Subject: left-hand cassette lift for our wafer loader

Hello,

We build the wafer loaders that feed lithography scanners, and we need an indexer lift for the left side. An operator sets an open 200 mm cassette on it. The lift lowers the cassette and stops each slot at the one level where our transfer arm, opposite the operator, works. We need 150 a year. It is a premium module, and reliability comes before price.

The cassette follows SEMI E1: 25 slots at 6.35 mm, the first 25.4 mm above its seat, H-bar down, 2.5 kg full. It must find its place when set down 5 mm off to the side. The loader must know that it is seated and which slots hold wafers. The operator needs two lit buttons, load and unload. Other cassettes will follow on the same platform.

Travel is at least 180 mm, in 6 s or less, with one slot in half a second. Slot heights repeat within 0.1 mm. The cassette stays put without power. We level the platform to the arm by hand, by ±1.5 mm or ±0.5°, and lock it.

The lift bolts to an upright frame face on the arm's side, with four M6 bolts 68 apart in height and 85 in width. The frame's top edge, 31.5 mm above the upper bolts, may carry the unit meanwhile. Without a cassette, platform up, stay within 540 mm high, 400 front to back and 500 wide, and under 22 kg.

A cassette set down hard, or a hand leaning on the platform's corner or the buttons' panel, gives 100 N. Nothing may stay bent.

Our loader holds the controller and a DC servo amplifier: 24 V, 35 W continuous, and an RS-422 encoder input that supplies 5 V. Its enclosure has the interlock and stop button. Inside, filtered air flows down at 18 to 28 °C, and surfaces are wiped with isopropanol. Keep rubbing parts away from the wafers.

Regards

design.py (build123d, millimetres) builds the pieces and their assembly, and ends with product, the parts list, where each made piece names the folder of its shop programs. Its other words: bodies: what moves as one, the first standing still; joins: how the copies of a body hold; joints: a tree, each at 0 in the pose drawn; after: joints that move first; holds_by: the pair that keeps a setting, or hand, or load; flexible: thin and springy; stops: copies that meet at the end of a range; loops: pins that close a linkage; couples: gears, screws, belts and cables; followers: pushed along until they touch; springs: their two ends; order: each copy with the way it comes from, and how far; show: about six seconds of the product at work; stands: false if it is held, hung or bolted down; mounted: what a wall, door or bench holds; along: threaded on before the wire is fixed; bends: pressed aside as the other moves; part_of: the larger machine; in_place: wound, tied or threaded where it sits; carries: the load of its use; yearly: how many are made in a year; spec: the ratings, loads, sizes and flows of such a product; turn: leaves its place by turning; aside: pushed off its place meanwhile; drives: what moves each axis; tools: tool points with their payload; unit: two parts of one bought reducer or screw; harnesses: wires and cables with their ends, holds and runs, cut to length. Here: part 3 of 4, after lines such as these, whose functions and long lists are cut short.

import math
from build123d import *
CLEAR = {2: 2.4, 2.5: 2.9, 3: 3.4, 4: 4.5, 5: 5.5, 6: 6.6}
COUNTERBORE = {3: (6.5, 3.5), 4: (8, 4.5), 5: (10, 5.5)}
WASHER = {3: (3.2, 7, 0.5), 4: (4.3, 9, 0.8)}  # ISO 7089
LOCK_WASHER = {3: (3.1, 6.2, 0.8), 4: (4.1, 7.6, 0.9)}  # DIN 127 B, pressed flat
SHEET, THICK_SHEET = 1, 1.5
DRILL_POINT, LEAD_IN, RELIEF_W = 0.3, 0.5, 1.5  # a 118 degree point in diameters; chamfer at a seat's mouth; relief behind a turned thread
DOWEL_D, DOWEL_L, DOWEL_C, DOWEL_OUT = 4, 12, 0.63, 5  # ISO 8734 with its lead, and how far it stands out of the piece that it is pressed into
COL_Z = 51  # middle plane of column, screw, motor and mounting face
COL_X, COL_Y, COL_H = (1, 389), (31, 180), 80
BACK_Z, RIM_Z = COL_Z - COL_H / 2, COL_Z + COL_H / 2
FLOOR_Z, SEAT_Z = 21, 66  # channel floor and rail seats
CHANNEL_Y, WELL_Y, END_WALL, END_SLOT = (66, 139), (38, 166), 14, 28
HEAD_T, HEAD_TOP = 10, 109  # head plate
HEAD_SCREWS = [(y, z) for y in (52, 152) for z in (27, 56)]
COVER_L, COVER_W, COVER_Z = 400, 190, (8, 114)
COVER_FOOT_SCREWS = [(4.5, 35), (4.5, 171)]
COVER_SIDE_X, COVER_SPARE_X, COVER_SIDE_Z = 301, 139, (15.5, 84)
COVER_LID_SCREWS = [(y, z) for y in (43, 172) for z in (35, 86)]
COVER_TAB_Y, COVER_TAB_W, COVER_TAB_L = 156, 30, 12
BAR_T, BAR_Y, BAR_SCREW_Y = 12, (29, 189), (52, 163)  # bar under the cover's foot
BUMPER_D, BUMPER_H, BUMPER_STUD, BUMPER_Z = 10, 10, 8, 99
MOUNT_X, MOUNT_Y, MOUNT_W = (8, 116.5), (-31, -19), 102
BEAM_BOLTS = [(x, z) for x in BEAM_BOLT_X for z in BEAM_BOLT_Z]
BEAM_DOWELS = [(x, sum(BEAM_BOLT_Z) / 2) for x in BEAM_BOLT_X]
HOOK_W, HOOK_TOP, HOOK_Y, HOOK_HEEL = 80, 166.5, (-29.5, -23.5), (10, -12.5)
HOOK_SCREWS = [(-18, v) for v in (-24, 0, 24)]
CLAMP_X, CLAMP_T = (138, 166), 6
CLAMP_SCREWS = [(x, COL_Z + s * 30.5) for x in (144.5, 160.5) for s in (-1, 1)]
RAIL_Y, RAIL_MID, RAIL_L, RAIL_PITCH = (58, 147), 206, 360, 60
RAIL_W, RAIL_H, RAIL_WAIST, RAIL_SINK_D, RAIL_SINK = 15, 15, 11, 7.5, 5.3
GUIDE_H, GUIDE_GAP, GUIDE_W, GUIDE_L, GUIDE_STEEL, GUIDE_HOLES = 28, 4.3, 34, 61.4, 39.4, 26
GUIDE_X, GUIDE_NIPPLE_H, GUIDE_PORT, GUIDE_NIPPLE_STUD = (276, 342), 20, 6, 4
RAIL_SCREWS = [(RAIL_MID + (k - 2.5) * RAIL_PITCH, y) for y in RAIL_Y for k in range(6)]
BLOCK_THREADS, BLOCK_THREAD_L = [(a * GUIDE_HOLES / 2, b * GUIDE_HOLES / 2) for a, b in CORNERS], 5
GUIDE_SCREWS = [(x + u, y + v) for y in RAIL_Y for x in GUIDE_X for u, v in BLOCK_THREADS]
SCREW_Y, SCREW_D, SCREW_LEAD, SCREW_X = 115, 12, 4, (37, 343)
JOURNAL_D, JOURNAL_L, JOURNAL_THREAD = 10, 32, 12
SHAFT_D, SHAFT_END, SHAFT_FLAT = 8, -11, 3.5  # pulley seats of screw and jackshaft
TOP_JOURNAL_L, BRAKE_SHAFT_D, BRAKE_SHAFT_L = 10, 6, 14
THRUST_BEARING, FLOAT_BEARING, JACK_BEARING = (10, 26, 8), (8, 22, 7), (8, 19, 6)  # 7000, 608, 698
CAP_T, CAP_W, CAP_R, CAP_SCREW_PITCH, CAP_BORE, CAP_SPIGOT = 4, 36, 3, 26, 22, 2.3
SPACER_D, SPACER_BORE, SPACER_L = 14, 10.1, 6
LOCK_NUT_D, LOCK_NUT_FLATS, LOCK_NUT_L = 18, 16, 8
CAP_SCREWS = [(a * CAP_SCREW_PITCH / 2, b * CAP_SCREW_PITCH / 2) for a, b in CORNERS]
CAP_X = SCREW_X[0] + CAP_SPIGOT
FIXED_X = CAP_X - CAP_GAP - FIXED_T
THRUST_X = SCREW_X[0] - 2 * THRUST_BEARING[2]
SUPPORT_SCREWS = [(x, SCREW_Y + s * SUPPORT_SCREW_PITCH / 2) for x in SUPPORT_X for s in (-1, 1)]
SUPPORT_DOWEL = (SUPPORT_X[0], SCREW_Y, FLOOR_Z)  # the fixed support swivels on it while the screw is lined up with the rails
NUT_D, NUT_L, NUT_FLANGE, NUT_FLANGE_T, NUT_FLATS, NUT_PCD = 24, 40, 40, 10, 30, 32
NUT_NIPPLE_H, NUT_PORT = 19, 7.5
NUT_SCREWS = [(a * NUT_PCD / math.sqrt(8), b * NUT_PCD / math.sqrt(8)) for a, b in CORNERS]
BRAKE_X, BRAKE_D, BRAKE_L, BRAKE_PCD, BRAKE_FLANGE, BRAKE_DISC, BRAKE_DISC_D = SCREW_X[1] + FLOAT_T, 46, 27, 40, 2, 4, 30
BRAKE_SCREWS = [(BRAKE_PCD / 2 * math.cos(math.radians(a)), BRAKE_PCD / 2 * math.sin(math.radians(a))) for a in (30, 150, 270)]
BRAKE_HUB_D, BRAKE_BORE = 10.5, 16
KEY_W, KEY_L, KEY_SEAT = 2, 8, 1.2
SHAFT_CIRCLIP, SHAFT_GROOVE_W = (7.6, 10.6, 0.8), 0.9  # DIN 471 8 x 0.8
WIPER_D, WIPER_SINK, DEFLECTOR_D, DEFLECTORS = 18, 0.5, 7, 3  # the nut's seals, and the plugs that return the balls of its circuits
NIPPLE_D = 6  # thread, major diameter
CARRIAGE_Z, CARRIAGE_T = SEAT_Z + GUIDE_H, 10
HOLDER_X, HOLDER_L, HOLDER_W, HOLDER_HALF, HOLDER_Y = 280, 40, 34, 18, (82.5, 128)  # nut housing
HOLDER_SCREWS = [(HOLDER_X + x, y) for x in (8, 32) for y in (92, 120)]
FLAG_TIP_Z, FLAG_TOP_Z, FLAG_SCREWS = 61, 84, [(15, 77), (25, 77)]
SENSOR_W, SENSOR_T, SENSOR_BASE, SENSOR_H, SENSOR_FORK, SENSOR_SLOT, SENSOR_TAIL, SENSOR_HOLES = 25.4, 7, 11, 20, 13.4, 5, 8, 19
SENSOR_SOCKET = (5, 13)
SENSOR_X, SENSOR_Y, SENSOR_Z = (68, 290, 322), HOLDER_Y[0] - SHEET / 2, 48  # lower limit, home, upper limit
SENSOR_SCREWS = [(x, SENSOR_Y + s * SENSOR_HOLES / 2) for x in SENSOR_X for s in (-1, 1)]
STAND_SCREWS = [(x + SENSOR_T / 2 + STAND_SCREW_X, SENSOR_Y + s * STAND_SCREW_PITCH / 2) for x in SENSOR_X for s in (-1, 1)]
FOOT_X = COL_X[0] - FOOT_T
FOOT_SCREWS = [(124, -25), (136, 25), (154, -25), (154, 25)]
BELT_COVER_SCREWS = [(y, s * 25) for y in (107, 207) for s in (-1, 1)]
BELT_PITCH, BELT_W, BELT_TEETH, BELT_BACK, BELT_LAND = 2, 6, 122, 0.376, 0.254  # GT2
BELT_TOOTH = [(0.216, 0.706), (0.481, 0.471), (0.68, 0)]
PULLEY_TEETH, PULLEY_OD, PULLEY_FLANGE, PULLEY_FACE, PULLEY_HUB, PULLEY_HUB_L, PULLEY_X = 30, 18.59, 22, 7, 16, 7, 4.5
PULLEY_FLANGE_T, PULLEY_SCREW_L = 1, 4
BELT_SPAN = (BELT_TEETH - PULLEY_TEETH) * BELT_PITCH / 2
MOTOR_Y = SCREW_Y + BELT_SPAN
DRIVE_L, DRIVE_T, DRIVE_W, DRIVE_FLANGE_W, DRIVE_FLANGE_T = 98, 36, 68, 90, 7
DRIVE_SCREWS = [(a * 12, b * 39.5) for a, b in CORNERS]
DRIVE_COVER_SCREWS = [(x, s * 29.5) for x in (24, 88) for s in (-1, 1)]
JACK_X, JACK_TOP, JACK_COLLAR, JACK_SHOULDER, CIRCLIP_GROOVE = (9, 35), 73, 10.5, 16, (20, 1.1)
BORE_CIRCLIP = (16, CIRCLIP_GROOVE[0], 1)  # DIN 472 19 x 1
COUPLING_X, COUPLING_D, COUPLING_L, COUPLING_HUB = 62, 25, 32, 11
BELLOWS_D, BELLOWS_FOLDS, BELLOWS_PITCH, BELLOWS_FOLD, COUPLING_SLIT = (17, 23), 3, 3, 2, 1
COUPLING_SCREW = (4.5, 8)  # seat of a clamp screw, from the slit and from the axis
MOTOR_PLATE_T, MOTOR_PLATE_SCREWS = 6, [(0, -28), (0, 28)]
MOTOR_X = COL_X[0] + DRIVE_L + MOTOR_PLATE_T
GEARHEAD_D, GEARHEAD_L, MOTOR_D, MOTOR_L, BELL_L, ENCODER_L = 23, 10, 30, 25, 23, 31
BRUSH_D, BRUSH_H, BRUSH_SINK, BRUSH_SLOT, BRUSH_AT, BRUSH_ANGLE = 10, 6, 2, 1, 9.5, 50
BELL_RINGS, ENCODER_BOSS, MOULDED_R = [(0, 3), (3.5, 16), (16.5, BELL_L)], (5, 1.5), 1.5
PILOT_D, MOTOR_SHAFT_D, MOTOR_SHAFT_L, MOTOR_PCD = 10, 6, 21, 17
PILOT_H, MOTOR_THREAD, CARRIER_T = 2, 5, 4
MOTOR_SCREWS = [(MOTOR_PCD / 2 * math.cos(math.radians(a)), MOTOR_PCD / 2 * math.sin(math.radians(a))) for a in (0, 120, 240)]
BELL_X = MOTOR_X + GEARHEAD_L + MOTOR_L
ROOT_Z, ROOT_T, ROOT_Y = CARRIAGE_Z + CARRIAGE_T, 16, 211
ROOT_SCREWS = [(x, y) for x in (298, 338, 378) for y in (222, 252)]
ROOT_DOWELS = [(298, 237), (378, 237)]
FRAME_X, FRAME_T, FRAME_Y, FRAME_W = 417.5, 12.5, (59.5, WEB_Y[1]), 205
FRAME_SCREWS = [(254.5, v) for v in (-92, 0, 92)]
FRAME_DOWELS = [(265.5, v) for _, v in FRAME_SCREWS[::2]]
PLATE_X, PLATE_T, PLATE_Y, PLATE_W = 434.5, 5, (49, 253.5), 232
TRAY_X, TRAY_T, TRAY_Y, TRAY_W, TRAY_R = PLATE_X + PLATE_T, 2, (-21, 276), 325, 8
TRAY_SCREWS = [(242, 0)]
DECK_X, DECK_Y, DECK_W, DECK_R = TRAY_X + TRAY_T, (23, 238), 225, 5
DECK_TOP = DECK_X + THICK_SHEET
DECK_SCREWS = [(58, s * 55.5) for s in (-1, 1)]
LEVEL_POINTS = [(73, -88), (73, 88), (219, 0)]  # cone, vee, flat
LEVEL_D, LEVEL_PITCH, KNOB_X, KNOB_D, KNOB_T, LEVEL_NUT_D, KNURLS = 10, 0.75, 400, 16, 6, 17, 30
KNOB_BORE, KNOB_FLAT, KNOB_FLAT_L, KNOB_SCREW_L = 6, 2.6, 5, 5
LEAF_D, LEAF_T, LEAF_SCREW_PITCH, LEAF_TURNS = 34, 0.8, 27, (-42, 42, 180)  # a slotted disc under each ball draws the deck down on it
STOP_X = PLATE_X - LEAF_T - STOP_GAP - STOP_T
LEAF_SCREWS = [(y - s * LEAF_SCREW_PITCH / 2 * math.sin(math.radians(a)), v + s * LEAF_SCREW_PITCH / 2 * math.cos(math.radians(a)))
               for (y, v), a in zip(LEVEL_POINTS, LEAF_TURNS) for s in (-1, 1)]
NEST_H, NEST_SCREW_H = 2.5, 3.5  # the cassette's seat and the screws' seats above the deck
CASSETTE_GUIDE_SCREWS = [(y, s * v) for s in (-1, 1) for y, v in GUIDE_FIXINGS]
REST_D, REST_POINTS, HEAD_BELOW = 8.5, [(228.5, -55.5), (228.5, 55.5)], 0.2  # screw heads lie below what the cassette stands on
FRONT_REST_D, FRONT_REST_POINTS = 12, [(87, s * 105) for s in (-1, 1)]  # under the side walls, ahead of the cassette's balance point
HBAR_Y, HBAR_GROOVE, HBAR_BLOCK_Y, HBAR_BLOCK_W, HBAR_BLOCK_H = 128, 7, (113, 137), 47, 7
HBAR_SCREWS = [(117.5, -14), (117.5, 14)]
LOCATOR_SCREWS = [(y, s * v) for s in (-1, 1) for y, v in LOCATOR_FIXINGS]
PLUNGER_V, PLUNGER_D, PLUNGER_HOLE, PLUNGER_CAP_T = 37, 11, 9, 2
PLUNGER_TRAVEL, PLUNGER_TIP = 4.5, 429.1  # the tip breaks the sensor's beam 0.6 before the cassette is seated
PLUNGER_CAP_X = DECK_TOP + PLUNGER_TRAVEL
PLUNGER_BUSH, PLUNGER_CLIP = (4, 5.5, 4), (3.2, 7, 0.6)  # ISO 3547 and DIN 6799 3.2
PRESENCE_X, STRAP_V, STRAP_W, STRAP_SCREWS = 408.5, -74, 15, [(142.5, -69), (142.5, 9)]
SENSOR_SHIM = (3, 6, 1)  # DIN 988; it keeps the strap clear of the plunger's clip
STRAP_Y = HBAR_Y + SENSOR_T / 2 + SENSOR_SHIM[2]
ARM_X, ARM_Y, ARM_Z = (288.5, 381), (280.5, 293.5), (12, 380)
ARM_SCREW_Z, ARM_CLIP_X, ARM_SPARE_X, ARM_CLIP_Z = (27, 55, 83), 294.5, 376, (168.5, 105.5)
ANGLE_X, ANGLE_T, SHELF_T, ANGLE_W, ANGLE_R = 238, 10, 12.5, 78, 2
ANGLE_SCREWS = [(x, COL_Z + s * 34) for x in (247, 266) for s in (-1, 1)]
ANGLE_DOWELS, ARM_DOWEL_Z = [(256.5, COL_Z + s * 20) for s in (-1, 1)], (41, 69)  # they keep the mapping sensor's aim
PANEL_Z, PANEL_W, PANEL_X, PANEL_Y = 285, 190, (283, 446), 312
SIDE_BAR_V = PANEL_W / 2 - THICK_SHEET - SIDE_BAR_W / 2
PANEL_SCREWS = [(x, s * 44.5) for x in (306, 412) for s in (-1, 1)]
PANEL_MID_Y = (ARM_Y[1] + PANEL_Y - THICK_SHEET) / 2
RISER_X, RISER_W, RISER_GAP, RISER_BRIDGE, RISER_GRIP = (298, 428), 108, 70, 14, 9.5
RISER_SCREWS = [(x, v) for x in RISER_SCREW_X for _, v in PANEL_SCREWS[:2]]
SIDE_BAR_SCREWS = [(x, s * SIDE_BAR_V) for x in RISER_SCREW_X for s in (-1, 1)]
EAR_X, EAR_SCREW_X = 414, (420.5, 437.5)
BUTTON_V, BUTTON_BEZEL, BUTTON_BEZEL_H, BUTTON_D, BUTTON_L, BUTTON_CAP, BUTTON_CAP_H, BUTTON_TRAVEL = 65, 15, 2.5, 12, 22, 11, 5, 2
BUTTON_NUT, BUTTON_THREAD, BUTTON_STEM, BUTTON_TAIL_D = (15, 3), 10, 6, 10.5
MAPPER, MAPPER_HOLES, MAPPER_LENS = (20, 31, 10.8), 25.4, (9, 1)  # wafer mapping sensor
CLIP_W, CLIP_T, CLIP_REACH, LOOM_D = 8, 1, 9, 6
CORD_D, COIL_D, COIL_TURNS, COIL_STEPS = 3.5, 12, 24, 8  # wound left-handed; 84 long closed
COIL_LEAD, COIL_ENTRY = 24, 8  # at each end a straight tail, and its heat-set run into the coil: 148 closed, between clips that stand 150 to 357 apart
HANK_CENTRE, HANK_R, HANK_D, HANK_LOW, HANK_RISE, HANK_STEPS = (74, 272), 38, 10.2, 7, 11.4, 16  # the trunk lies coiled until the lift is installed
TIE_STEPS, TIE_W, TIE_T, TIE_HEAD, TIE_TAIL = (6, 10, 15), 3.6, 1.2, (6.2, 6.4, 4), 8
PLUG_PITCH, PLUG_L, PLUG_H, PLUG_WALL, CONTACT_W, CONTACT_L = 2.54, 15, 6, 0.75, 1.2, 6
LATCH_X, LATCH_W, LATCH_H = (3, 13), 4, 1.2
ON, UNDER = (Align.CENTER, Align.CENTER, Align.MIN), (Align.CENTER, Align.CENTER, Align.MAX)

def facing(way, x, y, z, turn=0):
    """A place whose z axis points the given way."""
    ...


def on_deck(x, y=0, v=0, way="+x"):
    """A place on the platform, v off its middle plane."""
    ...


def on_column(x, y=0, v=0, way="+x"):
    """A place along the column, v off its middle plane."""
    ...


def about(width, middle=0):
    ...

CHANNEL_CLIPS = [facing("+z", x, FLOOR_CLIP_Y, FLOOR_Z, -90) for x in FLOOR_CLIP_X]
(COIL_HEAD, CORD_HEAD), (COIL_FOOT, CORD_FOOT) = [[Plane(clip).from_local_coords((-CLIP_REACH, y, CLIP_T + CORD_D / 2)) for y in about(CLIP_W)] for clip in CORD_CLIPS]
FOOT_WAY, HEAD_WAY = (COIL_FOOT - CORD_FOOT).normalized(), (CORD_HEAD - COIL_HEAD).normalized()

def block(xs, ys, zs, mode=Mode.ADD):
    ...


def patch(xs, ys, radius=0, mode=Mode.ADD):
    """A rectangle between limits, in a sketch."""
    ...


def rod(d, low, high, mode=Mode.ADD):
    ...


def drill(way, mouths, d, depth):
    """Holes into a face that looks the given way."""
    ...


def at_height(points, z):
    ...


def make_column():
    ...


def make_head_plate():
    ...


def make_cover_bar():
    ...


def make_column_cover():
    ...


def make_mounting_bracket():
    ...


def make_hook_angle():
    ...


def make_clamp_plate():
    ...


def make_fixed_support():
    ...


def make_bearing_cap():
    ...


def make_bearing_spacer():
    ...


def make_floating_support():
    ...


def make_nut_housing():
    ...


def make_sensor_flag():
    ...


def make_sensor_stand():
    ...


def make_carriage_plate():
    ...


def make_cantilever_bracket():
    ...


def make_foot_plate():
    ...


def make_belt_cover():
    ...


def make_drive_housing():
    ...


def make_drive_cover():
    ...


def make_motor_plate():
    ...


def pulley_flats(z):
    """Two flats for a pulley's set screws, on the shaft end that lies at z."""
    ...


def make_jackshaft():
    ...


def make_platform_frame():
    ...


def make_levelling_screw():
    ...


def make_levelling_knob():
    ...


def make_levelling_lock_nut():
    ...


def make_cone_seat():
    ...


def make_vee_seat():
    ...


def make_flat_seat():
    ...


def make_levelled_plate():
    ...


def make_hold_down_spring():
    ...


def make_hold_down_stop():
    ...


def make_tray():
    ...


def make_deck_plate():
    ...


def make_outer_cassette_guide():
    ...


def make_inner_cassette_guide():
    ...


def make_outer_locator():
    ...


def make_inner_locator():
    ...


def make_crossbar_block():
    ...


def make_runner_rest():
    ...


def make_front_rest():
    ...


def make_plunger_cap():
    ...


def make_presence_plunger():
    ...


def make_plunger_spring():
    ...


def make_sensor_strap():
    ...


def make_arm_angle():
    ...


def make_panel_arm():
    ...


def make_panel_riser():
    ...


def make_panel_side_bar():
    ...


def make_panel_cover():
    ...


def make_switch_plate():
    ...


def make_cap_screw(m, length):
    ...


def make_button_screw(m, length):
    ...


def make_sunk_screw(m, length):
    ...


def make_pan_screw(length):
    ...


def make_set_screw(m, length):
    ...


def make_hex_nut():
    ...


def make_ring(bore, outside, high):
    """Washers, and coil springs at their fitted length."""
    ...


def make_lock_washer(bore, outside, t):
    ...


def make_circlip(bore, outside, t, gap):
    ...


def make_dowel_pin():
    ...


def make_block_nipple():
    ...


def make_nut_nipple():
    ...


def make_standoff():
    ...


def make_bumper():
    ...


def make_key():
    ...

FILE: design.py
def make_cable_clip(d, reach=CLIP_REACH):
    with BuildPart() as clip:  # the loop lies toward -x
        with BuildSketch(Plane.XZ):
            patch((-reach, CLIP_W / 2), (0, 2 * CLIP_T))
            with Locations((-reach, CLIP_T + d / 2)):
                Circle(d / 2 + CLIP_T)
                Circle(d / 2, mode=Mode.SUBTRACT)
        extrude(amount=CLIP_W / 2, both=True)
        rod(CLEAR[3], 0, 2 * CLIP_T, Mode.SUBTRACT)
    return clip.part


def make_hank_tie():
    with BuildPart() as tie:  # drawn tight in an eight round two turns of the trunk
        with BuildSketch(Plane.XZ):
            with GridLocations(0, HANK_RISE, 1, 2):
                Circle(HANK_D / 2 + TIE_T)
                Circle(HANK_D / 2, mode=Mode.SUBTRACT)
        extrude(amount=TIE_W / 2, both=True)
        with Locations(facing("-x", -(HANK_D + TIE_T) / 2, 0, HANK_RISE / 2)):
            Box(*TIE_HEAD, align=ON)
            fillet(tie.faces().sort_by(Axis.X)[0].edges(), TIE_T / 2)
            Box(TIE_W, TIE_T, TIE_TAIL, align=ON)
    return tie.part


# ---------------------------------------------------------------- bought: motion parts

def rail_section(play):
    w, n, h = RAIL_W / 2 + play, RAIL_WAIST / 2 + play, RAIL_H
    with BuildSketch(Plane.YZ) as section:
        Polygon((0, 0), (w, 0), (w, 0.45 * h), (n, 0.58 * h), (n, 0.68 * h), (w, 0.8 * h), (w, 0.95 * h + play), (w - 0.05 * h, h + play), (0, h + play), align=None)
        mirror(about=Plane.YZ)
    return section.sketch


def make_guide_rail():
    with BuildPart() as rail:
        extrude(rail_section(0), amount=RAIL_L / 2, both=True)
        with Locations(*[(x - RAIL_MID, 0, RAIL_H) for x, y in RAIL_SCREWS if y == RAIL_Y[0]]):
            CounterBoreHole(CLEAR[4] / 2, RAIL_SINK_D / 2, RAIL_SINK)
    return rail.part


def make_guide_block():
    with BuildPart() as guide:
        block(about(GUIDE_STEEL), about(GUIDE_W), (GUIDE_GAP, GUIDE_H))
        chamfer(guide.edges().filter_by(Axis.X).group_by(Axis.Z)[-1], 0.5)
        block(about(GUIDE_L), about(GUIDE_W - 1), (GUIDE_GAP, GUIDE_H - 1.2))  # end caps with wipers
        extrude(rail_section(0.05), amount=GUIDE_L, both=True, mode=Mode.SUBTRACT)
        drill("+z", at_height(BLOCK_THREADS, GUIDE_H), 4, BLOCK_THREAD_L)
        drill("+x", [(GUIDE_L / 2, 0, GUIDE_NIPPLE_H)], 4, GUIDE_PORT)
    return guide.part


def make_ball_screw():
    length = SCREW_X[1] - SCREW_X[0]
    groove = length + FLOAT_BEARING[2]
    with BuildPart() as screw:
        rod(SCREW_D, 0, length)
        rod(JOURNAL_D, -JOURNAL_L, 0)
        rod(SHAFT_D, SHAFT_END - SCREW_X[0], -JOURNAL_L)
        rod(FLOAT_BEARING[0], length, groove)
        rod(SHAFT_CIRCLIP[0], groove, groove + SHAFT_GROOVE_W)
        rod(FLOAT_BEARING[0], groove + SHAFT_GROOVE_W, length + TOP_JOURNAL_L)
        rod(BRAKE_SHAFT_D, length + TOP_JOURNAL_L, length + TOP_JOURNAL_L + BRAKE_SHAFT_L)
        steps = screw.edges().filter_by(GeomType.CIRCLE).group_by(Axis.Z)
        chamfer([steps[k].sort_by(SortBy.RADIUS)[-1] for k in (0, 1, -2, -1)], LEAD_IN)
        pulley_flats(SHAFT_END - SCREW_X[0])
        key = make_key()
        with Locations((0, 0, BRAKE_X + BRAKE_FLANGE - SCREW_X[0])):
            add(key, mode=Mode.SUBTRACT)
    return screw.part


def make_ball_nut():
    with BuildPart() as nut:
        with BuildSketch():
            Circle(NUT_FLANGE / 2)
            Rectangle(NUT_FLATS, NUT_FLANGE, mode=Mode.INTERSECT)
            with Locations(*NUT_SCREWS):
                Circle(CLEAR[4] / 2, mode=Mode.SUBTRACT)
        extrude(amount=-NUT_FLANGE_T)
        rod(NUT_D - 0.02, 0, NUT_L - NUT_FLANGE_T)
        chamfer(nut.edges().group_by(Axis.Z)[-1], LEAD_IN)
        drill("-z", [(0, 0, -NUT_FLANGE_T)], WIPER_D, WIPER_SINK)
        drill("+z", [(0, 0, NUT_L - NUT_FLANGE_T)], WIPER_D, WIPER_SINK)
        for k in range(1, DEFLECTORS + 1):
            with Locations(Rot(0, 0, 360 * k / DEFLECTORS)):
                drill("+y", [(0, NUT_D / 2, (2 - 1 / DEFLECTORS) * SCREW_LEAD * k)], DEFLECTOR_D, 2 * WIPER_SINK)
        rod(SCREW_D, -NUT_FLANGE_T, NUT_L, Mode.SUBTRACT)
        block(about(NUT_FLATS), (NUT_NIPPLE_H, NUT_FLANGE), (-NUT_FLANGE_T, 0), Mode.SUBTRACT)
        for d, depth in ((NIPPLE_D, NUT_PORT), (NIPPLE_D / 2, NUT_NIPPLE_H)):  # grease way to the balls
            drill("+y", [(0, NUT_NIPPLE_H, -NUT_FLANGE_T / 2)], d, depth)
    return nut.part


def make_lock_nut():
    with BuildPart() as nut:
        rod(LOCK_NUT_D, 0, LOCK_NUT_L)
        Box(LOCK_NUT_FLATS, LOCK_NUT_FLATS, LOCK_NUT_L, align=ON, mode=Mode.INTERSECT)
        rod(JOURNAL_D, 0, LOCK_NUT_L, Mode.SUBTRACT)
    return nut.part


def make_inner_ring(size):
    bore, outside, width = size
    return make_ring(bore, bore + 0.32 * (outside - bore), width)


def make_outer_ring(size):
    bore, outside, width = size
    with BuildPart() as ring:
        rod(outside, 0, width)
        chamfer(ring.edges().filter_by(GeomType.CIRCLE), 0.3)
        rod(bore + 0.32 * (outside - bore) + 0.1, 0, width, Mode.SUBTRACT)
        for low in (0, width - 0.3):  # the shields stand back
            rod(outside - 0.3 * (outside - bore), low, low + 0.3, Mode.SUBTRACT)
    return ring.part


def make_brake_body():
    with BuildPart() as body:
        rod(BRAKE_D, 0, BRAKE_L)
        chamfer(body.edges().group_by(Axis.Z)[-1], 0.5)
        rod(BRAKE_DISC_D + 2, BRAKE_FLANGE - 0.2, BRAKE_FLANGE + BRAKE_DISC + 0.2, Mode.SUBTRACT)  # closed all round, to keep the linings' dust in
        rod(BRAKE_BORE, 0, BRAKE_L, Mode.SUBTRACT)
        drill("+z", at_height(BRAKE_SCREWS, BRAKE_L), 3.2, BRAKE_L)
    return body.part


def make_brake_rotor():
    with BuildPart() as rotor:
        rod(BRAKE_DISC_D, 0, BRAKE_DISC)
        rod(BRAKE_HUB_D, 0, KEY_L)
        rod(BRAKE_SHAFT_D, 0, KEY_L, Mode.SUBTRACT)
        block((0, BRAKE_SHAFT_D / 2 + 1), about(KEY_W), (0, KEY_L), Mode.SUBTRACT)
    return rotor.part

def make_pulley():
    with BuildPart() as pulley:
        with BuildSketch(Plane.XY.offset(PULLEY_HUB_L + PULLEY_FLANGE_T)):
            Circle(PULLEY_OD / 2)
            with PolarLocations(PULLEY_OD / 2, PULLEY_TEETH):
                RectangleRounded(1.5, 1.3, 0.5, mode=Mode.SUBTRACT)
        extrude(amount=PULLEY_FACE)
        rod(PULLEY_HUB, 0, PULLEY_HUB_L)
        for low in (PULLEY_HUB_L, PULLEY_HUB_L + PULLEY_FLANGE_T + PULLEY_FACE):
            rod(PULLEY_FLANGE, low, low + PULLEY_FLANGE_T)
        rod(SHAFT_D, 0, PULLEY_HUB_L + PULLEY_FACE + 2 * PULLEY_FLANGE_T, Mode.SUBTRACT)
        drill("+x", [(PULLEY_HUB / 2, 0, PULLEY_HUB_L / 2)], 4, PULLEY_HUB / 2)
        drill("-y", [(0, -PULLEY_HUB / 2, PULLEY_HUB_L / 2)], 4, PULLEY_HUB / 2)
    return pulley.part


def belt_point(s, out):
    """The point s along the belt's pitch line, clockwise from the top of the screw's pulley, and so far outside it."""
    r = PULLEY_TEETH * BELT_PITCH / (2 * math.pi)
    half, s = divmod(s, BELT_TEETH * BELT_PITCH / 2)
    turn = max(s - BELT_SPAN, 0) / r
    x, y = min(s, BELT_SPAN) + (r + out) * math.sin(turn), (r + out) * math.cos(turn)
    return (BELT_SPAN - x, -y) if half else (x, y)


def make_belt():
    flank = [(-u, depth) for u, depth in BELT_TOOTH[::-1]] + BELT_TOOTH
    teeth = [belt_point((k + 0.5) * BELT_PITCH + u, -BELT_LAND - depth) for k in range(BELT_TEETH) for u, depth in flank]
    with BuildPart() as belt:
        with BuildSketch():
            with Locations((BELT_SPAN / 2, 0)):
                SlotCenterToCenter(BELT_SPAN, PULLEY_TEETH * BELT_PITCH / math.pi + 2 * BELT_BACK)
            Polygon(*teeth[::-1], align=None, mode=Mode.SUBTRACT)
        extrude(amount=BELT_W / 2, both=True)
    return belt.part


def make_coupling():
    screw = make_cap_screw(3, 10)
    with BuildPart() as coupling:
        rod(COUPLING_D, 0, COUPLING_HUB)
        rod(COUPLING_D, COUPLING_L - COUPLING_HUB, COUPLING_L)
        rod(BELLOWS_D[0], 0, COUPLING_L)
        for k in range(BELLOWS_FOLDS):
            rod(BELLOWS_D[1], *about(BELLOWS_FOLD, COUPLING_L / 2 + (k - BELLOWS_FOLDS // 2) * BELLOWS_PITCH))
        rod(SHAFT_D, 0, COUPLING_L - COUPLING_HUB, Mode.SUBTRACT)
        rod(MOTOR_SHAFT_D, 0, COUPLING_L, Mode.SUBTRACT)
        for z in (COUPLING_HUB / 2, COUPLING_L - COUPLING_HUB / 2):  # slit hubs and their clamp screws
            block(about(COUPLING_SLIT), (0, COUPLING_D), about(COUPLING_HUB, z), Mode.SUBTRACT)
            with Locations(facing("+x", *COUPLING_SCREW, z)):
                rod(COUNTERBORE[3][0], 0, COUPLING_D, Mode.SUBTRACT)
                add(screw)
    return coupling.part


# ---------------------------------------------------------------- bought: electric parts

def make_gearhead():
    with BuildPart() as gearhead:
        rod(GEARHEAD_D, 0, GEARHEAD_L)
        rod(PILOT_D - 0.02, -PILOT_H, 0)
        rod(MOTOR_SHAFT_D + 0.05, -PILOT_H, GEARHEAD_L, Mode.SUBTRACT)
        rod(PILOT_D + 0.1, GEARHEAD_L - CARRIER_T - 0.05, GEARHEAD_L, Mode.SUBTRACT)
        drill("-z", at_height(MOTOR_SCREWS, 0), 2.5, MOTOR_THREAD)
    return gearhead.part


def make_motor_shaft():
    with BuildPart() as shaft:
        rod(MOTOR_SHAFT_D, -MOTOR_SHAFT_L, GEARHEAD_L - CARRIER_T)
        chamfer(shaft.edges().group_by(Axis.Z)[0], 0.4)
        rod(PILOT_D, GEARHEAD_L - CARRIER_T, GEARHEAD_L - 0.05)  # planet carrier
    return shaft.part


def make_motor_case():
    with BuildPart() as case:
        rod(MOTOR_D, 0, MOTOR_L)
        chamfer(case.edges().filter_by(GeomType.CIRCLE), 0.5)
    return case.part


def make_motor_bell():
    with BuildPart() as bell:
        rod(MOTOR_D - 1, 0, BELL_L)
        for ring in BELL_RINGS:  # a seam lies on each side of the brush ring
            rod(MOTOR_D, *ring)
        for way, x in zip(("-x", "+x"), about(MOTOR_D)):
            drill(way, [(x, 0, BRUSH_AT)], BRUSH_D, BRUSH_SINK)
    return bell.part


def make_brush_cap():
    with BuildPart() as cap:
        rod(BRUSH_D, 0, BRUSH_H)
        fillet(cap.edges().group_by(Axis.Z)[-1], MOULDED_R)
        block(about(BRUSH_D), about(BRUSH_SLOT), (BRUSH_H - BRUSH_SLOT, BRUSH_H), Mode.SUBTRACT)
    return cap.part


def make_encoder():
    with BuildPart() as encoder:
        rod(MOTOR_D, 0, ENCODER_L)
        fillet(encoder.edges().group_by(Axis.Z)[-1], MOULDED_R)
        rod(ENCODER_BOSS[0], ENCODER_L, ENCODER_L + ENCODER_BOSS[1])
    return encoder.part


def make_slot_sensor():
    with BuildPart() as sensor:  # a flag passes along x
        with BuildSketch(Plane.YZ):
            patch(about(SENSOR_W), (0, SENSOR_BASE), 1.5)
            patch(about(SENSOR_FORK), (0, SENSOR_H))
            patch(about(SENSOR_SLOT), (SENSOR_BASE, SENSOR_H), mode=Mode.SUBTRACT)
        extrude(amount=SENSOR_T / 2, both=True)
        Box(*SENSOR_SOCKET, SENSOR_TAIL, align=UNDER)
        drill("+x", [(SENSOR_T / 2, y, SENSOR_BASE / 2) for y in about(SENSOR_HOLES)], 3.2, SENSOR_T)
    return sensor.part


def make_mapping_sensor():
    back = PANEL_Y - THICK_SHEET - 0.5 - PANEL_MID_Y
    with BuildPart() as sensor:
        with BuildSketch():
            patch((back - MAPPER[0], back), about(MAPPER[1]), 1.5)
        extrude(amount=MAPPER[2])
        drill("-x", [(back - MAPPER[0], 0, MAPPER[2] / 2)], *MAPPER_LENS)
        drill("+z", [(0, v, MAPPER[2]) for v in about(MAPPER_HOLES)], 3.2, MAPPER[2])
    return sensor.part


def make_button_body():
    with BuildPart() as body:
        with BuildSketch():
            RectangleRounded(BUTTON_BEZEL, BUTTON_BEZEL, 1)
        extrude(amount=BUTTON_BEZEL_H)
        rod(BUTTON_D, -BUTTON_THREAD, 0)
        rod(BUTTON_TAIL_D, -BUTTON_L, -BUTTON_THREAD)
        block(about(BUTTON_CAP + 0.2), about(BUTTON_CAP + 0.2), (BUTTON_BEZEL_H - BUTTON_TRAVEL, BUTTON_BEZEL_H), Mode.SUBTRACT)
        block(about(BUTTON_STEM + 0.1), about(BUTTON_STEM + 0.1), (-BUTTON_THREAD, BUTTON_BEZEL_H), Mode.SUBTRACT)
    return body.part


def make_button_cap():
    with BuildPart() as cap:
        Box(BUTTON_CAP, BUTTON_CAP, BUTTON_CAP_H, align=ON)
        chamfer(cap.edges().group_by(Axis.Z)[-1], 0.6)
        Box(BUTTON_STEM, BUTTON_STEM, BUTTON_THREAD, align=UNDER)
    return cap.part


def make_plug(pairs):
    with BuildPart() as plug:  # the wires enter at x = 0
        block((0, PLUG_L), about(pairs * PLUG_PITCH + 2 * PLUG_WALL), about(PLUG_H))
        block(LATCH_X, about(LATCH_W), (PLUG_H / 2, PLUG_H / 2 + LATCH_H))
        with BuildSketch(Plane.YZ.offset(PLUG_L)):
            with GridLocations(PLUG_PITCH, PLUG_PITCH, pairs, 2):
                Rectangle(CONTACT_W, CONTACT_W)
        extrude(amount=-CONTACT_L, mode=Mode.SUBTRACT)
    return plug.part


def cord_line():
    """The cord's middle line: a tail from the foot clip, the coil turn by turn, and a tail through the platform's clip."""
    pull, steps = (COIL_HEAD - COIL_FOOT).normalized(), COIL_STEPS * COIL_TURNS
    lower = Edge.make_tangent_arc(COIL_FOOT, FOOT_WAY, COIL_FOOT + (FOOT_WAY + pull).normalized() * COIL_LEAD)
    upper = Edge.make_tangent_arc(COIL_HEAD - (HEAD_WAY + pull).normalized() * COIL_LEAD, pull, COIL_HEAD)
    first, last = lower @ 1 + pull * COIL_ENTRY, upper @ 0 - pull * COIL_ENTRY
    axis, quarter = Axis((0, 0, 0), last - first), COIL_STEPS // 4
    across = Vector(0, 0, 1).cross(axis.direction).normalized() * (COIL_D - CORD_D) / 2  # the tails lie along the coil's side
    points = [first + (last - first) * (k - quarter) / (steps - 2 * quarter) - across + across.rotate(axis, -360 * k / COIL_STEPS)
              for k in range(quarter, steps - quarter + 1)]
    coil = Edge.make_spline([lower @ 1, *points, upper @ 0], [pull, pull], scale=False)
    return [lower, *[coil.trim(k / COIL_TURNS, (k + 1) / COIL_TURNS) for k in range(COIL_TURNS)], upper, Edge.make_line(COIL_HEAD, CORD_HEAD)]


def cord_along(path):
    with BuildPart() as cord:
        with BuildSketch(Plane(path @ 0, z_dir=path % 0)):
            Circle(CORD_D / 2)
        sweep(path=path)
    return cord.part


def make_coiled_cord():
    return cord_along(Wire(cord_line()))


def make_coiled_cord_tail():
    """The length that lies in the foot clip; the rest of the straight tail is laid with the wiring."""
    return cord_along(Edge.make_line(CORD_FOOT, COIL_FOOT))


if __name__ == "__main__":
    cap = {size: make_cap_screw(*size) for size in ((2.5, 10), (3, 8), (3, 10), (3, 16), (3, 35), (4, 10), (4, 12), (4, 16), (4, 20),
                                                    (4, 25), (5, 12), (5, 16), (6, 45))}
    pan = {length: make_pan_screw(length) for length in (6, 8, 12, 14)}
    button = {length: make_button_screw(3, length) for length in (6, 8, 12)}
    sunk = {size: make_sunk_screw(*size) for size in ((2, 6), (2.5, 10), (3, 10), (4, 12))}
    washer = {m: make_ring(*size) for m, size in WASHER.items()}
    lock_washer = {m: Pos(0, 0, WASHER[m][2]) * make_lock_washer(*size) for m, size in LOCK_WASHER.items()}
    on_washers = {m: Pos(0, 0, WASHER[m][2] + LOCK_WASHER[m][2]) for m in WASHER}
    rail, guide_block, pulley, set_screw, bumper = make_guide_rail(), make_guide_block(), make_pulley(), make_set_screw(4, PULLEY_SCREW_L), make_bumper()
    thrust_inner, thrust_outer = make_inner_ring(THRUST_BEARING), make_outer_ring(THRUST_BEARING)
    jack_inner, jack_outer = make_inner_ring(JACK_BEARING), make_outer_ring(JACK_BEARING)
    slot_sensor, stand, standoff, brush_cap, side_bar = make_slot_sensor(), make_sensor_stand(), make_standoff(), make_brush_cap(), make_panel_side_bar()
    levelling_screw, levelling_nut, button_body, button_cap = make_levelling_screw(), make_levelling_lock_nut(), make_button_body(), make_button_cap()
    small_clip, large_clip, runner_rest = make_cable_clip(CORD_D), make_cable_clip(LOOM_D), make_runner_rest()
    hold_down_spring, button_nut, hank_tie = make_hold_down_spring(), make_ring(BUTTON_D, *BUTTON_NUT), make_hank_tie()
    dowel, block_nipple, knob, knob_screw = make_dowel_pin(), make_block_nipple(), make_levelling_knob(), make_set_screw(3, KNOB_SCREW_L)
    front_rest, sensor_shim, hold_down_stop = make_front_rest(), make_ring(*SENSOR_SHIM), make_hold_down_stop()
    hex_nut, pressed = make_hex_nut(), Pos(0, 0, DOWEL_OUT - DOWEL_L)
    guides = [facing("+z", x, y, SEAT_Z, turn) for y in RAIL_Y for x, turn in zip(GUIDE_X, (180, 0))]
    sink4, sink5, carriage_top = COUNTERBORE[4][1], COUNTERBORE[5][1], CARRIAGE_Z + CARRIAGE_T
    bell = on_column(BELL_X, MOTOR_Y) * Rot(0, 0, BRUSH_ANGLE)
    buttons = [facing("+x", PANEL_X[1], PANEL_MID_Y, PANEL_Z + s * BUTTON_V) for s in (1, -1)]
    clamp_y, angle_y, shelf_x = HOOK_Y[0] - CLAMP_T, COL_Y[1] + ANGLE_T, ARM_X[0] - SHELF_T

    assembly = Compound(children=[
        Location() * make_column(),  # Column-1
        on_column(MOUNT_X[0]) * make_mounting_bracket(),  # Mounting bracket-1
        *[facing("+y", x, CHANNEL_Y[0], z) * cap[6, 45] for x, z in BEAM_BOLTS],  # Mounting bracket bolt
        *[facing("-y", x, COL_Y[0], z) * pressed * dowel for x, z in BEAM_DOWELS],  # Mounting dowel
        on_column(MOUNT_X[1]) * make_hook_angle(),  # Hook angle-1
        *[on_column(MOUNT_X[1] + HOOK_HEEL[0], y, v) * cap[4, 20] for y, v in HOOK_SCREWS],  # Hook screw
        on_column(CLAMP_X[0], HOOK_Y[0], way="-y") * make_clamp_plate(),  # Clamp plate-1
        *[facing("-y", x, clamp_y, z) * washer[4] for x, z in CLAMP_SCREWS],  # Clamp washer
        *[facing("-y", x, clamp_y, z) * lock_washer[4] for x, z in CLAMP_SCREWS],  # Clamp lock washer
        *[facing("-y", x, clamp_y, z) * on_washers[4] * cap[4, 12] for x, z in CLAMP_SCREWS],  # Clamp screw

        *[Pos(RAIL_MID, y, SEAT_Z) * rail for y in RAIL_Y],  # Guide rail
        *[place * guide_block for place in guides],  # Guide block
        *[place * facing("+x", GUIDE_L / 2, 0, GUIDE_NIPPLE_H) * block_nipple for place in guides],  # Block grease nipple
        *[Pos(x, y, SEAT_Z + RAIL_H - RAIL_SINK) * cap[4, 20] for x, y in RAIL_SCREWS],  # Rail screw
        *[Pos(x + SENSOR_T / 2, SENSOR_Y, FLOOR_Z) * stand for x in SENSOR_X],  # Sensor stand
        *[Pos(x, y, FLOOR_Z + THICK_SHEET) * cap[3, 10] for x, y in STAND_SCREWS],  # Stand screw
        *[Pos(x, SENSOR_Y, SENSOR_Z) * slot_sensor for x in SENSOR_X],  # Travel sensor
        *[facing("-x", x - SENSOR_T / 2, y, SENSOR_Z + SENSOR_BASE / 2) * pan[12] for x, y in SENSOR_SCREWS],  # Travel sensor screw
        *[facing("+x", x + SENSOR_T / 2 + THICK_SHEET, y, SENSOR_Z + SENSOR_BASE / 2) * hex_nut for x, y in SENSOR_SCREWS],  # Travel sensor nut
        *[place * small_clip for place in CHANNEL_CLIPS],  # Channel clip
        *[place * Pos(0, 0, 2 * CLIP_T) * pan[8] for place in CHANNEL_CLIPS],  # Channel clip screw

        on_column(SCREW_X[0], SCREW_Y) * make_ball_screw(),  # Ball screw-1
        on_column(HOLDER_X, SCREW_Y) * make_ball_nut(),  # Ball nut-1
        facing("+z", HOLDER_X - NUT_FLANGE_T / 2, SCREW_Y, COL_Z + NUT_NIPPLE_H, 180) * make_nut_nipple(),  # Nut grease nipple-1
        on_column(FIXED_X, SCREW_Y) * make_fixed_support(),  # Fixed support-1
        *[on_column(THRUST_X + k * THRUST_BEARING[2], SCREW_Y) * thrust_inner for k in (0, 1)],  # Thrust bearing inner ring
        *[on_column(THRUST_X + k * THRUST_BEARING[2], SCREW_Y) * thrust_outer for k in (0, 1)],  # Thrust bearing outer ring
        on_column(CAP_X, SCREW_Y) * make_bearing_cap(),  # Bearing cap-1
        *[on_column(CAP_X + CAP_T, SCREW_Y + u, v) * cap[3, 10] for u, v in CAP_SCREWS],  # Bearing cap screw
        on_column(THRUST_X - SPACER_L, SCREW_Y) * make_bearing_spacer(),  # Bearing spacer-1
        on_column(THRUST_X - SPACER_L - LOCK_NUT_L, SCREW_Y) * make_lock_nut(),  # Bearing lock nut-1
        on_column(SCREW_X[1], SCREW_Y) * make_floating_support(),  # Floating support-1
        on_column(SCREW_X[1], SCREW_Y) * make_inner_ring(FLOAT_BEARING),  # Floating bearing inner ring-1
        on_column(SCREW_X[1], SCREW_Y) * make_outer_ring(FLOAT_BEARING),  # Floating bearing outer ring-1
        on_column(SCREW_X[1] + FLOAT_BEARING[2], SCREW_Y) * make_circlip(*SHAFT_CIRCLIP, 1.5),  # Shaft circlip-1
        *[facing("-z", x, y, BACK_Z + sink5) * cap[5, 12] for x, y in SUPPORT_SCREWS],  # Support screw
        Pos(SUPPORT_DOWEL) * pressed * dowel,  # Support dowel-1
        on_column(BRAKE_X + BRAKE_FLANGE, SCREW_Y) * make_key(),  # Brake key-1
        on_column(BRAKE_X, SCREW_Y) * make_brake_body(),  # Brake body-1
        on_column(BRAKE_X + BRAKE_FLANGE, SCREW_Y) * make_brake_rotor(),  # Brake rotor-1
        *[on_column(BRAKE_X + BRAKE_L, SCREW_Y + u, v) * cap[3, 35] for u, v in BRAKE_SCREWS],  # Brake screw

        on_column(HOLDER_X, SCREW_Y) * make_nut_housing(),  # Nut housing-1
        *[on_column(HOLDER_X - NUT_FLANGE_T, SCREW_Y + u, v, "-x") * cap[4, 20] for u, v in NUT_SCREWS],  # Nut flange screw
        facing("-y", HOLDER_X, HOLDER_Y[0], 0) * make_sensor_flag(),  # Sensor flag-1
        *[facing("-y", HOLDER_X + x, HOLDER_Y[0] - SHEET, z) * pan[6] for x, z in FLAG_SCREWS],  # Flag screw
        Pos(0, 0, CARRIAGE_Z) * make_carriage_plate(),  # Carriage plate-1
        *[Pos(x, y, carriage_top - sink4) * cap[4, 10] for x, y in GUIDE_SCREWS],  # Guide block screw
        *[Pos(x, y, carriage_top - sink5) * cap[5, 16] for x, y in HOLDER_SCREWS],  # Nut housing screw
        Location() * make_cantilever_bracket(),  # Cantilever bracket-1
        *[facing("-z", x, y, CARRIAGE_Z + sink5) * cap[5, 12] for x, y in ROOT_SCREWS],  # Cantilever screw
        *[Pos(x, y, ROOT_Z) * pressed * dowel for x, y in ROOT_DOWELS],  # Cantilever dowel

        facing("+x", COL_X[1], 0, 0) * make_head_plate(),  # Head plate-1
        *[facing("+x", COL_X[1] + HEAD_T - sink4, y, z) * cap[4, 12] for y, z in HEAD_SCREWS],  # Head plate screw
        facing("+x", COL_X[0], 0, 0) * make_cover_bar(),  # Cover bar-1
        *[Pos(COL_X[0] + BAR_T / 2, y, COVER_Z[1] - SHEET - sink4) * cap[4, 25] for y in BAR_SCREW_Y],  # Cover bar screw
        facing("+x", COL_X[0] + BAR_T, SCREW_Y, BUMPER_Z) * bumper,  # Bumper-1
        facing("-x", COL_X[1], SCREW_Y, BUMPER_Z) * bumper,  # Bumper-2
        *[facing("-y", COVER_SIDE_X, COL_Y[0], z) * standoff for z in COVER_SIDE_Z],  # Cover standoff
        Location() * make_column_cover(),  # Column cover-1
        *[Pos(x, y, COVER_Z[1]) * washer[3] for x, y in COVER_FOOT_SCREWS],  # Cover washer
        *[Pos(x, y, COVER_Z[1]) * lock_washer[3] for x, y in COVER_FOOT_SCREWS],  # Cover lock washer
        *[Pos(x, y, COVER_Z[1]) * on_washers[3] * cap[3, 8] for x, y in COVER_FOOT_SCREWS],  # Cover foot screw
        *[facing("-y", COVER_SIDE_X, 0, z) * pan[6] for z in COVER_SIDE_Z],  # Cover screw
        *[facing("+x", COVER_L, y, z) * pan[6] for y, z in COVER_LID_SCREWS],  # Cover screw
        facing("-z", COL_X[1] + HEAD_T / 2, COVER_TAB_Y, COVER_Z[0]) * pan[6],  # Cover screw

        on_column(FOOT_X) * make_foot_plate(),  # Foot plate-1
        *[on_column(FOOT_X + sink5, y, v, "-x") * cap[5, 16] for y, v in FOOT_SCREWS],  # Foot plate screw
        on_column(FOOT_X - THICK_SHEET) * make_belt_cover(),  # Belt cover-1
        *[on_column(FOOT_X - THICK_SHEET, y, v, "-x") * button[6] for y, v in BELT_COVER_SCREWS],  # Belt cover screw
        *[on_column(PULLEY_X, y, way="-x") * pulley for y in (SCREW_Y, MOTOR_Y)],  # Pulley
        *[on_column(PULLEY_X - PULLEY_HUB_L / 2, y, way=way) * Pos(0, 0, SHAFT_FLAT + PULLEY_SCREW_L) * set_screw for y in (SCREW_Y, MOTOR_Y) for way in ("+y", "+z")],  # Pulley set screw
        on_column(PULLEY_X - PULLEY_HUB_L - PULLEY_FLANGE_T - PULLEY_FACE / 2, SCREW_Y) * make_belt(),  # Timing belt-1
        on_column(COL_X[0], MOTOR_Y) * make_drive_housing(),  # Drive housing-1
        *[on_column(COL_X[0] + DRIVE_FLANGE_T, MOTOR_Y + u, v) * washer[4] for u, v in DRIVE_SCREWS],  # Drive washer
        *[on_column(COL_X[0] + DRIVE_FLANGE_T, MOTOR_Y + u, v) * lock_washer[4] for u, v in DRIVE_SCREWS],  # Drive lock washer
        *[on_column(COL_X[0] + DRIVE_FLANGE_T, MOTOR_Y + u, v) * on_washers[4] * cap[4, 16] for u, v in DRIVE_SCREWS],  # Drive housing screw
        on_column(COL_X[0], MOTOR_Y) * make_drive_cover(),  # Drive cover-1
        *[on_column(COL_X[0] + x, MOTOR_Y + DRIVE_T / 2 + SHEET, v, "+y") * button[6] for x, v in DRIVE_COVER_SCREWS],  # Drive cover screw
        on_column(0, MOTOR_Y) * make_jackshaft(),  # Jackshaft-1
        *[on_column(x, MOTOR_Y) * jack_inner for x in JACK_X],  # Jackshaft bearing inner ring
        *[on_column(x, MOTOR_Y) * jack_outer for x in JACK_X],  # Jackshaft bearing outer ring
        on_column(JACK_X[0] - BORE_CIRCLIP[2], MOTOR_Y) * make_circlip(*BORE_CIRCLIP, 5),  # Bore circlip-1
        on_column(COUPLING_X, MOTOR_Y) * make_coupling(),  # Coupling-1
        on_column(MOTOR_X - MOTOR_PLATE_T, MOTOR_Y) * make_motor_plate(),  # Motor plate-1
        *[on_column(MOTOR_X, MOTOR_Y + u, v) * sunk[4, 12] for u, v in MOTOR_PLATE_SCREWS],  # Motor plate screw
        *[on_column(MOTOR_X - MOTOR_PLATE_T, MOTOR_Y + u, v, "-x") * cap[2.5, 10] for u, v in MOTOR_SCREWS],  # Motor screw
        on_column(MOTOR_X, MOTOR_Y) * make_gearhead(),  # Motor gearhead-1
        on_column(MOTOR_X, MOTOR_Y) * make_motor_shaft(),  # Motor shaft-1
        on_column(MOTOR_X + GEARHEAD_L, MOTOR_Y) * make_motor_case(),  # Motor case-1
        bell * make_motor_bell(),  # Motor end bell-1
        *[bell * facing(way, 0, 0, BRUSH_AT) * Pos(0, 0, MOTOR_D / 2 - BRUSH_SINK) * brush_cap for way in ("+x", "-x")],  # Motor brush cap
        on_column(BELL_X + BELL_L, MOTOR_Y) * make_encoder(),  # Motor encoder-1

        on_deck(FRAME_X) * make_platform_frame(),  # Platform frame-1
        *[on_deck(FRAME_X + FRAME_T - sink5, y, v) * cap[5, 16] for y, v in FRAME_SCREWS],  # Frame screw
        *[on_deck(FRAME_X, y, v) * pressed * dowel for y, v in FRAME_DOWELS],  # Frame dowel
        *[on_deck(KNOB_X, y, v) * levelling_screw for y, v in LEVEL_POINTS],  # Levelling screw
        *[on_deck(FRAME_X - KNOB_T, y, v) * levelling_nut for y, v in LEVEL_POINTS],  # Levelling lock nut
        *[on_deck(KNOB_X, y, v) * knob for y, v in LEVEL_POINTS],  # Levelling knob
        *[on_deck(KNOB_X + KNOB_T / 2, y + KNOB_FLAT + KNOB_SCREW_L, v, "+y") * knob_screw for y, v in LEVEL_POINTS],  # Knob set screw
        on_deck(PLATE_X, *LEVEL_POINTS[0]) * make_cone_seat(),  # Cone seat-1
        on_deck(PLATE_X, *LEVEL_POINTS[1]) * make_vee_seat(),  # Vee seat-1
        on_deck(PLATE_X, *LEVEL_POINTS[2]) * make_flat_seat(),  # Flat seat-1
        on_deck(PLATE_X) * make_levelled_plate(),  # Levelled plate-1
        *[on_deck(PLATE_X - LEAF_T, *point) * Rot(0, 0, turn) * hold_down_spring for point, turn in zip(LEVEL_POINTS, LEAF_TURNS)],  # Hold-down spring
        *[on_deck(STOP_X, *point) * Rot(0, 0, turn) * hold_down_stop for point, turn in zip(LEVEL_POINTS, LEAF_TURNS)],  # Hold-down stop
        *[on_deck(STOP_X, y, v, "-x") * button[8] for y, v in LEAF_SCREWS],  # Hold-down screw
        on_deck(TRAY_X) * make_tray(),  # Tray-1
        *[on_deck(DECK_X, y, v) * washer[3] for y, v in TRAY_SCREWS],  # Tray washer
        *[on_deck(DECK_X + WASHER[3][2], y, v) * button[6] for y, v in TRAY_SCREWS],  # Tray screw
        on_deck(DECK_X) * make_deck_plate(),  # Deck plate-1
        *[on_deck(DECK_TOP, y, v) * button[8] for y, v in DECK_SCREWS],  # Deck screw
        on_deck(DECK_X) * make_inner_cassette_guide(),  # Inner cassette guide-1
        on_deck(DECK_X) * make_outer_cassette_guide(),  # Outer cassette guide-1
        *[on_deck(TRAY_X, y, v, "-x") * sunk[3, 10] for y, v in CASSETTE_GUIDE_SCREWS],  # Cassette guide screw
        on_deck(DECK_TOP) * make_inner_locator(),  # Inner locator-1
        on_deck(DECK_TOP) * make_outer_locator(),  # Outer locator-1
        on_deck(DECK_TOP) * make_crossbar_block(),  # Crossbar block-1
        *[on_deck(DECK_TOP + NEST_SCREW_H, y, v) * button[12] for y, v in LOCATOR_SCREWS + HBAR_SCREWS],  # Locator screw
        *[on_deck(DECK_TOP, y, v) * runner_rest for y, v in REST_POINTS],  # Runner rest
        *[on_deck(DECK_TOP + NEST_H - HEAD_BELOW, y, v) * sunk[2.5, 10] for y, v in REST_POINTS],  # Runner rest screw
        *[on_deck(DECK_TOP, y, v) * front_rest for y, v in FRONT_REST_POINTS],  # Front rest
        *[on_deck(DECK_TOP + NEST_H - HEAD_BELOW, y, v) * sunk[3, 10] for y, v in FRONT_REST_POINTS],  # Front rest screw

        on_deck(PLATE_X + (PLATE_T - PLUNGER_BUSH[2]) / 2, HBAR_Y, PLUNGER_V) * make_ring(*PLUNGER_BUSH),  # Plunger bush-1
        on_deck(PLUNGER_TIP, HBAR_Y, PLUNGER_V) * make_presence_plunger(),  # Presence plunger-1
        on_deck(PLUNGER_CAP_X, HBAR_Y, PLUNGER_V) * make_plunger_cap(),  # Plunger cap-1
        on_deck(PLUNGER_CAP_X + PLUNGER_CAP_T - HEAD_BELOW, HBAR_Y, PLUNGER_V) * sunk[2, 6],  # Plunger cap screw-1
        on_deck(TRAY_X, HBAR_Y, PLUNGER_V) * make_plunger_spring(),  # Plunger spring-1
        on_deck(PLATE_X - PLUNGER_CLIP[2], HBAR_Y, PLUNGER_V) * make_circlip(*PLUNGER_CLIP, 2.7),  # Plunger clip-1
        on_deck(PLATE_X) * make_sensor_strap(),  # Sensor strap-1
        *[on_deck(PLATE_X - THICK_SHEET, y, v, "-x") * button[6] for y, v in STRAP_SCREWS],  # Strap screw
        on_deck(PRESENCE_X, HBAR_Y, PLUNGER_V) * slot_sensor,  # Cassette sensor-1
        *[on_deck(PRESENCE_X + SENSOR_BASE / 2, HBAR_Y - SENSOR_T / 2, v, "-y") * pan[14] for v in about(SENSOR_HOLES, PLUNGER_V)],  # Cassette sensor screw
        *[on_deck(PRESENCE_X + SENSOR_BASE / 2, STRAP_Y, v, "-y") * sensor_shim for v in about(SENSOR_HOLES, PLUNGER_V)],  # Cassette sensor shim
        *[on_deck(PRESENCE_X + SENSOR_BASE / 2, STRAP_Y + THICK_SHEET, v, "+y") * hex_nut for v in about(SENSOR_HOLES, PLUNGER_V)],  # Cassette sensor nut

        Pos(0, 0, COL_Z) * make_arm_angle(),  # Arm angle-1
        *[facing("+y", x, angle_y, z) * washer[4] for x, z in ANGLE_SCREWS],  # Arm angle washer
        *[facing("+y", x, angle_y, z) * lock_washer[4] for x, z in ANGLE_SCREWS],  # Arm angle lock washer
        *[facing("+y", x, angle_y, z) * on_washers[4] * cap[4, 20] for x, z in ANGLE_SCREWS],  # Arm angle screw
        *[facing("+y", x, COL_Y[1], z) * pressed * dowel for x, z in ANGLE_DOWELS],  # Arm angle dowel
        facing("-y", 0, ARM_Y[1], 0) * make_panel_arm(),  # Panel arm-1
        *[facing("-x", shelf_x + sink5, sum(ARM_Y) / 2, z) * cap[5, 16] for z in ARM_SCREW_Z],  # Arm screw
        *[facing("+x", ARM_X[0], sum(ARM_Y) / 2, z) * pressed * dowel for z in ARM_DOWEL_Z],  # Arm dowel
        facing("+y", 0, ARM_Y[1], PANEL_Z) * make_panel_riser(),  # Panel riser-1
        *[facing("+y", 0, ARM_Y[1], PANEL_Z + s * SIDE_BAR_V) * side_bar for s in (-1, 1)],  # Panel side bar
        *[facing("+y", x, ARM_Y[1] + RISER_GRIP, PANEL_Z + v) * cap[4, 16] for x, v in RISER_SCREWS + SIDE_BAR_SCREWS],  # Riser screw
        facing("+x", RISER_X[1], PANEL_MID_Y, PANEL_Z) * make_mapping_sensor(),  # Mapping sensor-1
        *[facing("+x", RISER_X[1] + MAPPER[2], PANEL_MID_Y, z) * cap[3, 16] for z in about(MAPPER_HOLES, PANEL_Z)],  # Mapping sensor screw
        facing("+y", 0, PANEL_Y - THICK_SHEET, PANEL_Z) * make_panel_cover(),  # Panel cover-1
        *[facing("+y", x, PANEL_Y, PANEL_Z + v) * pan[6] for x, v in PANEL_SCREWS],  # Panel screw
        facing("+x", PANEL_X[1], PANEL_MID_Y, PANEL_Z) * make_switch_plate(),  # Switch plate-1
        *[facing(way, x, PANEL_MID_Y, z) * pan[6] for way, z in zip(("-z", "+z"), about(PANEL_W, PANEL_Z)) for x in EAR_SCREW_X],  # Switch plate screw
        buttons[0] * button_body,  # Load button body-1
        buttons[0] * Pos(0, 0, BUTTON_BEZEL_H) * button_cap,  # Load button cap-1
        buttons[1] * button_body,  # Unload button body-1
        buttons[1] * Pos(0, 0, BUTTON_BEZEL_H) * button_cap,  # Unload button cap-1
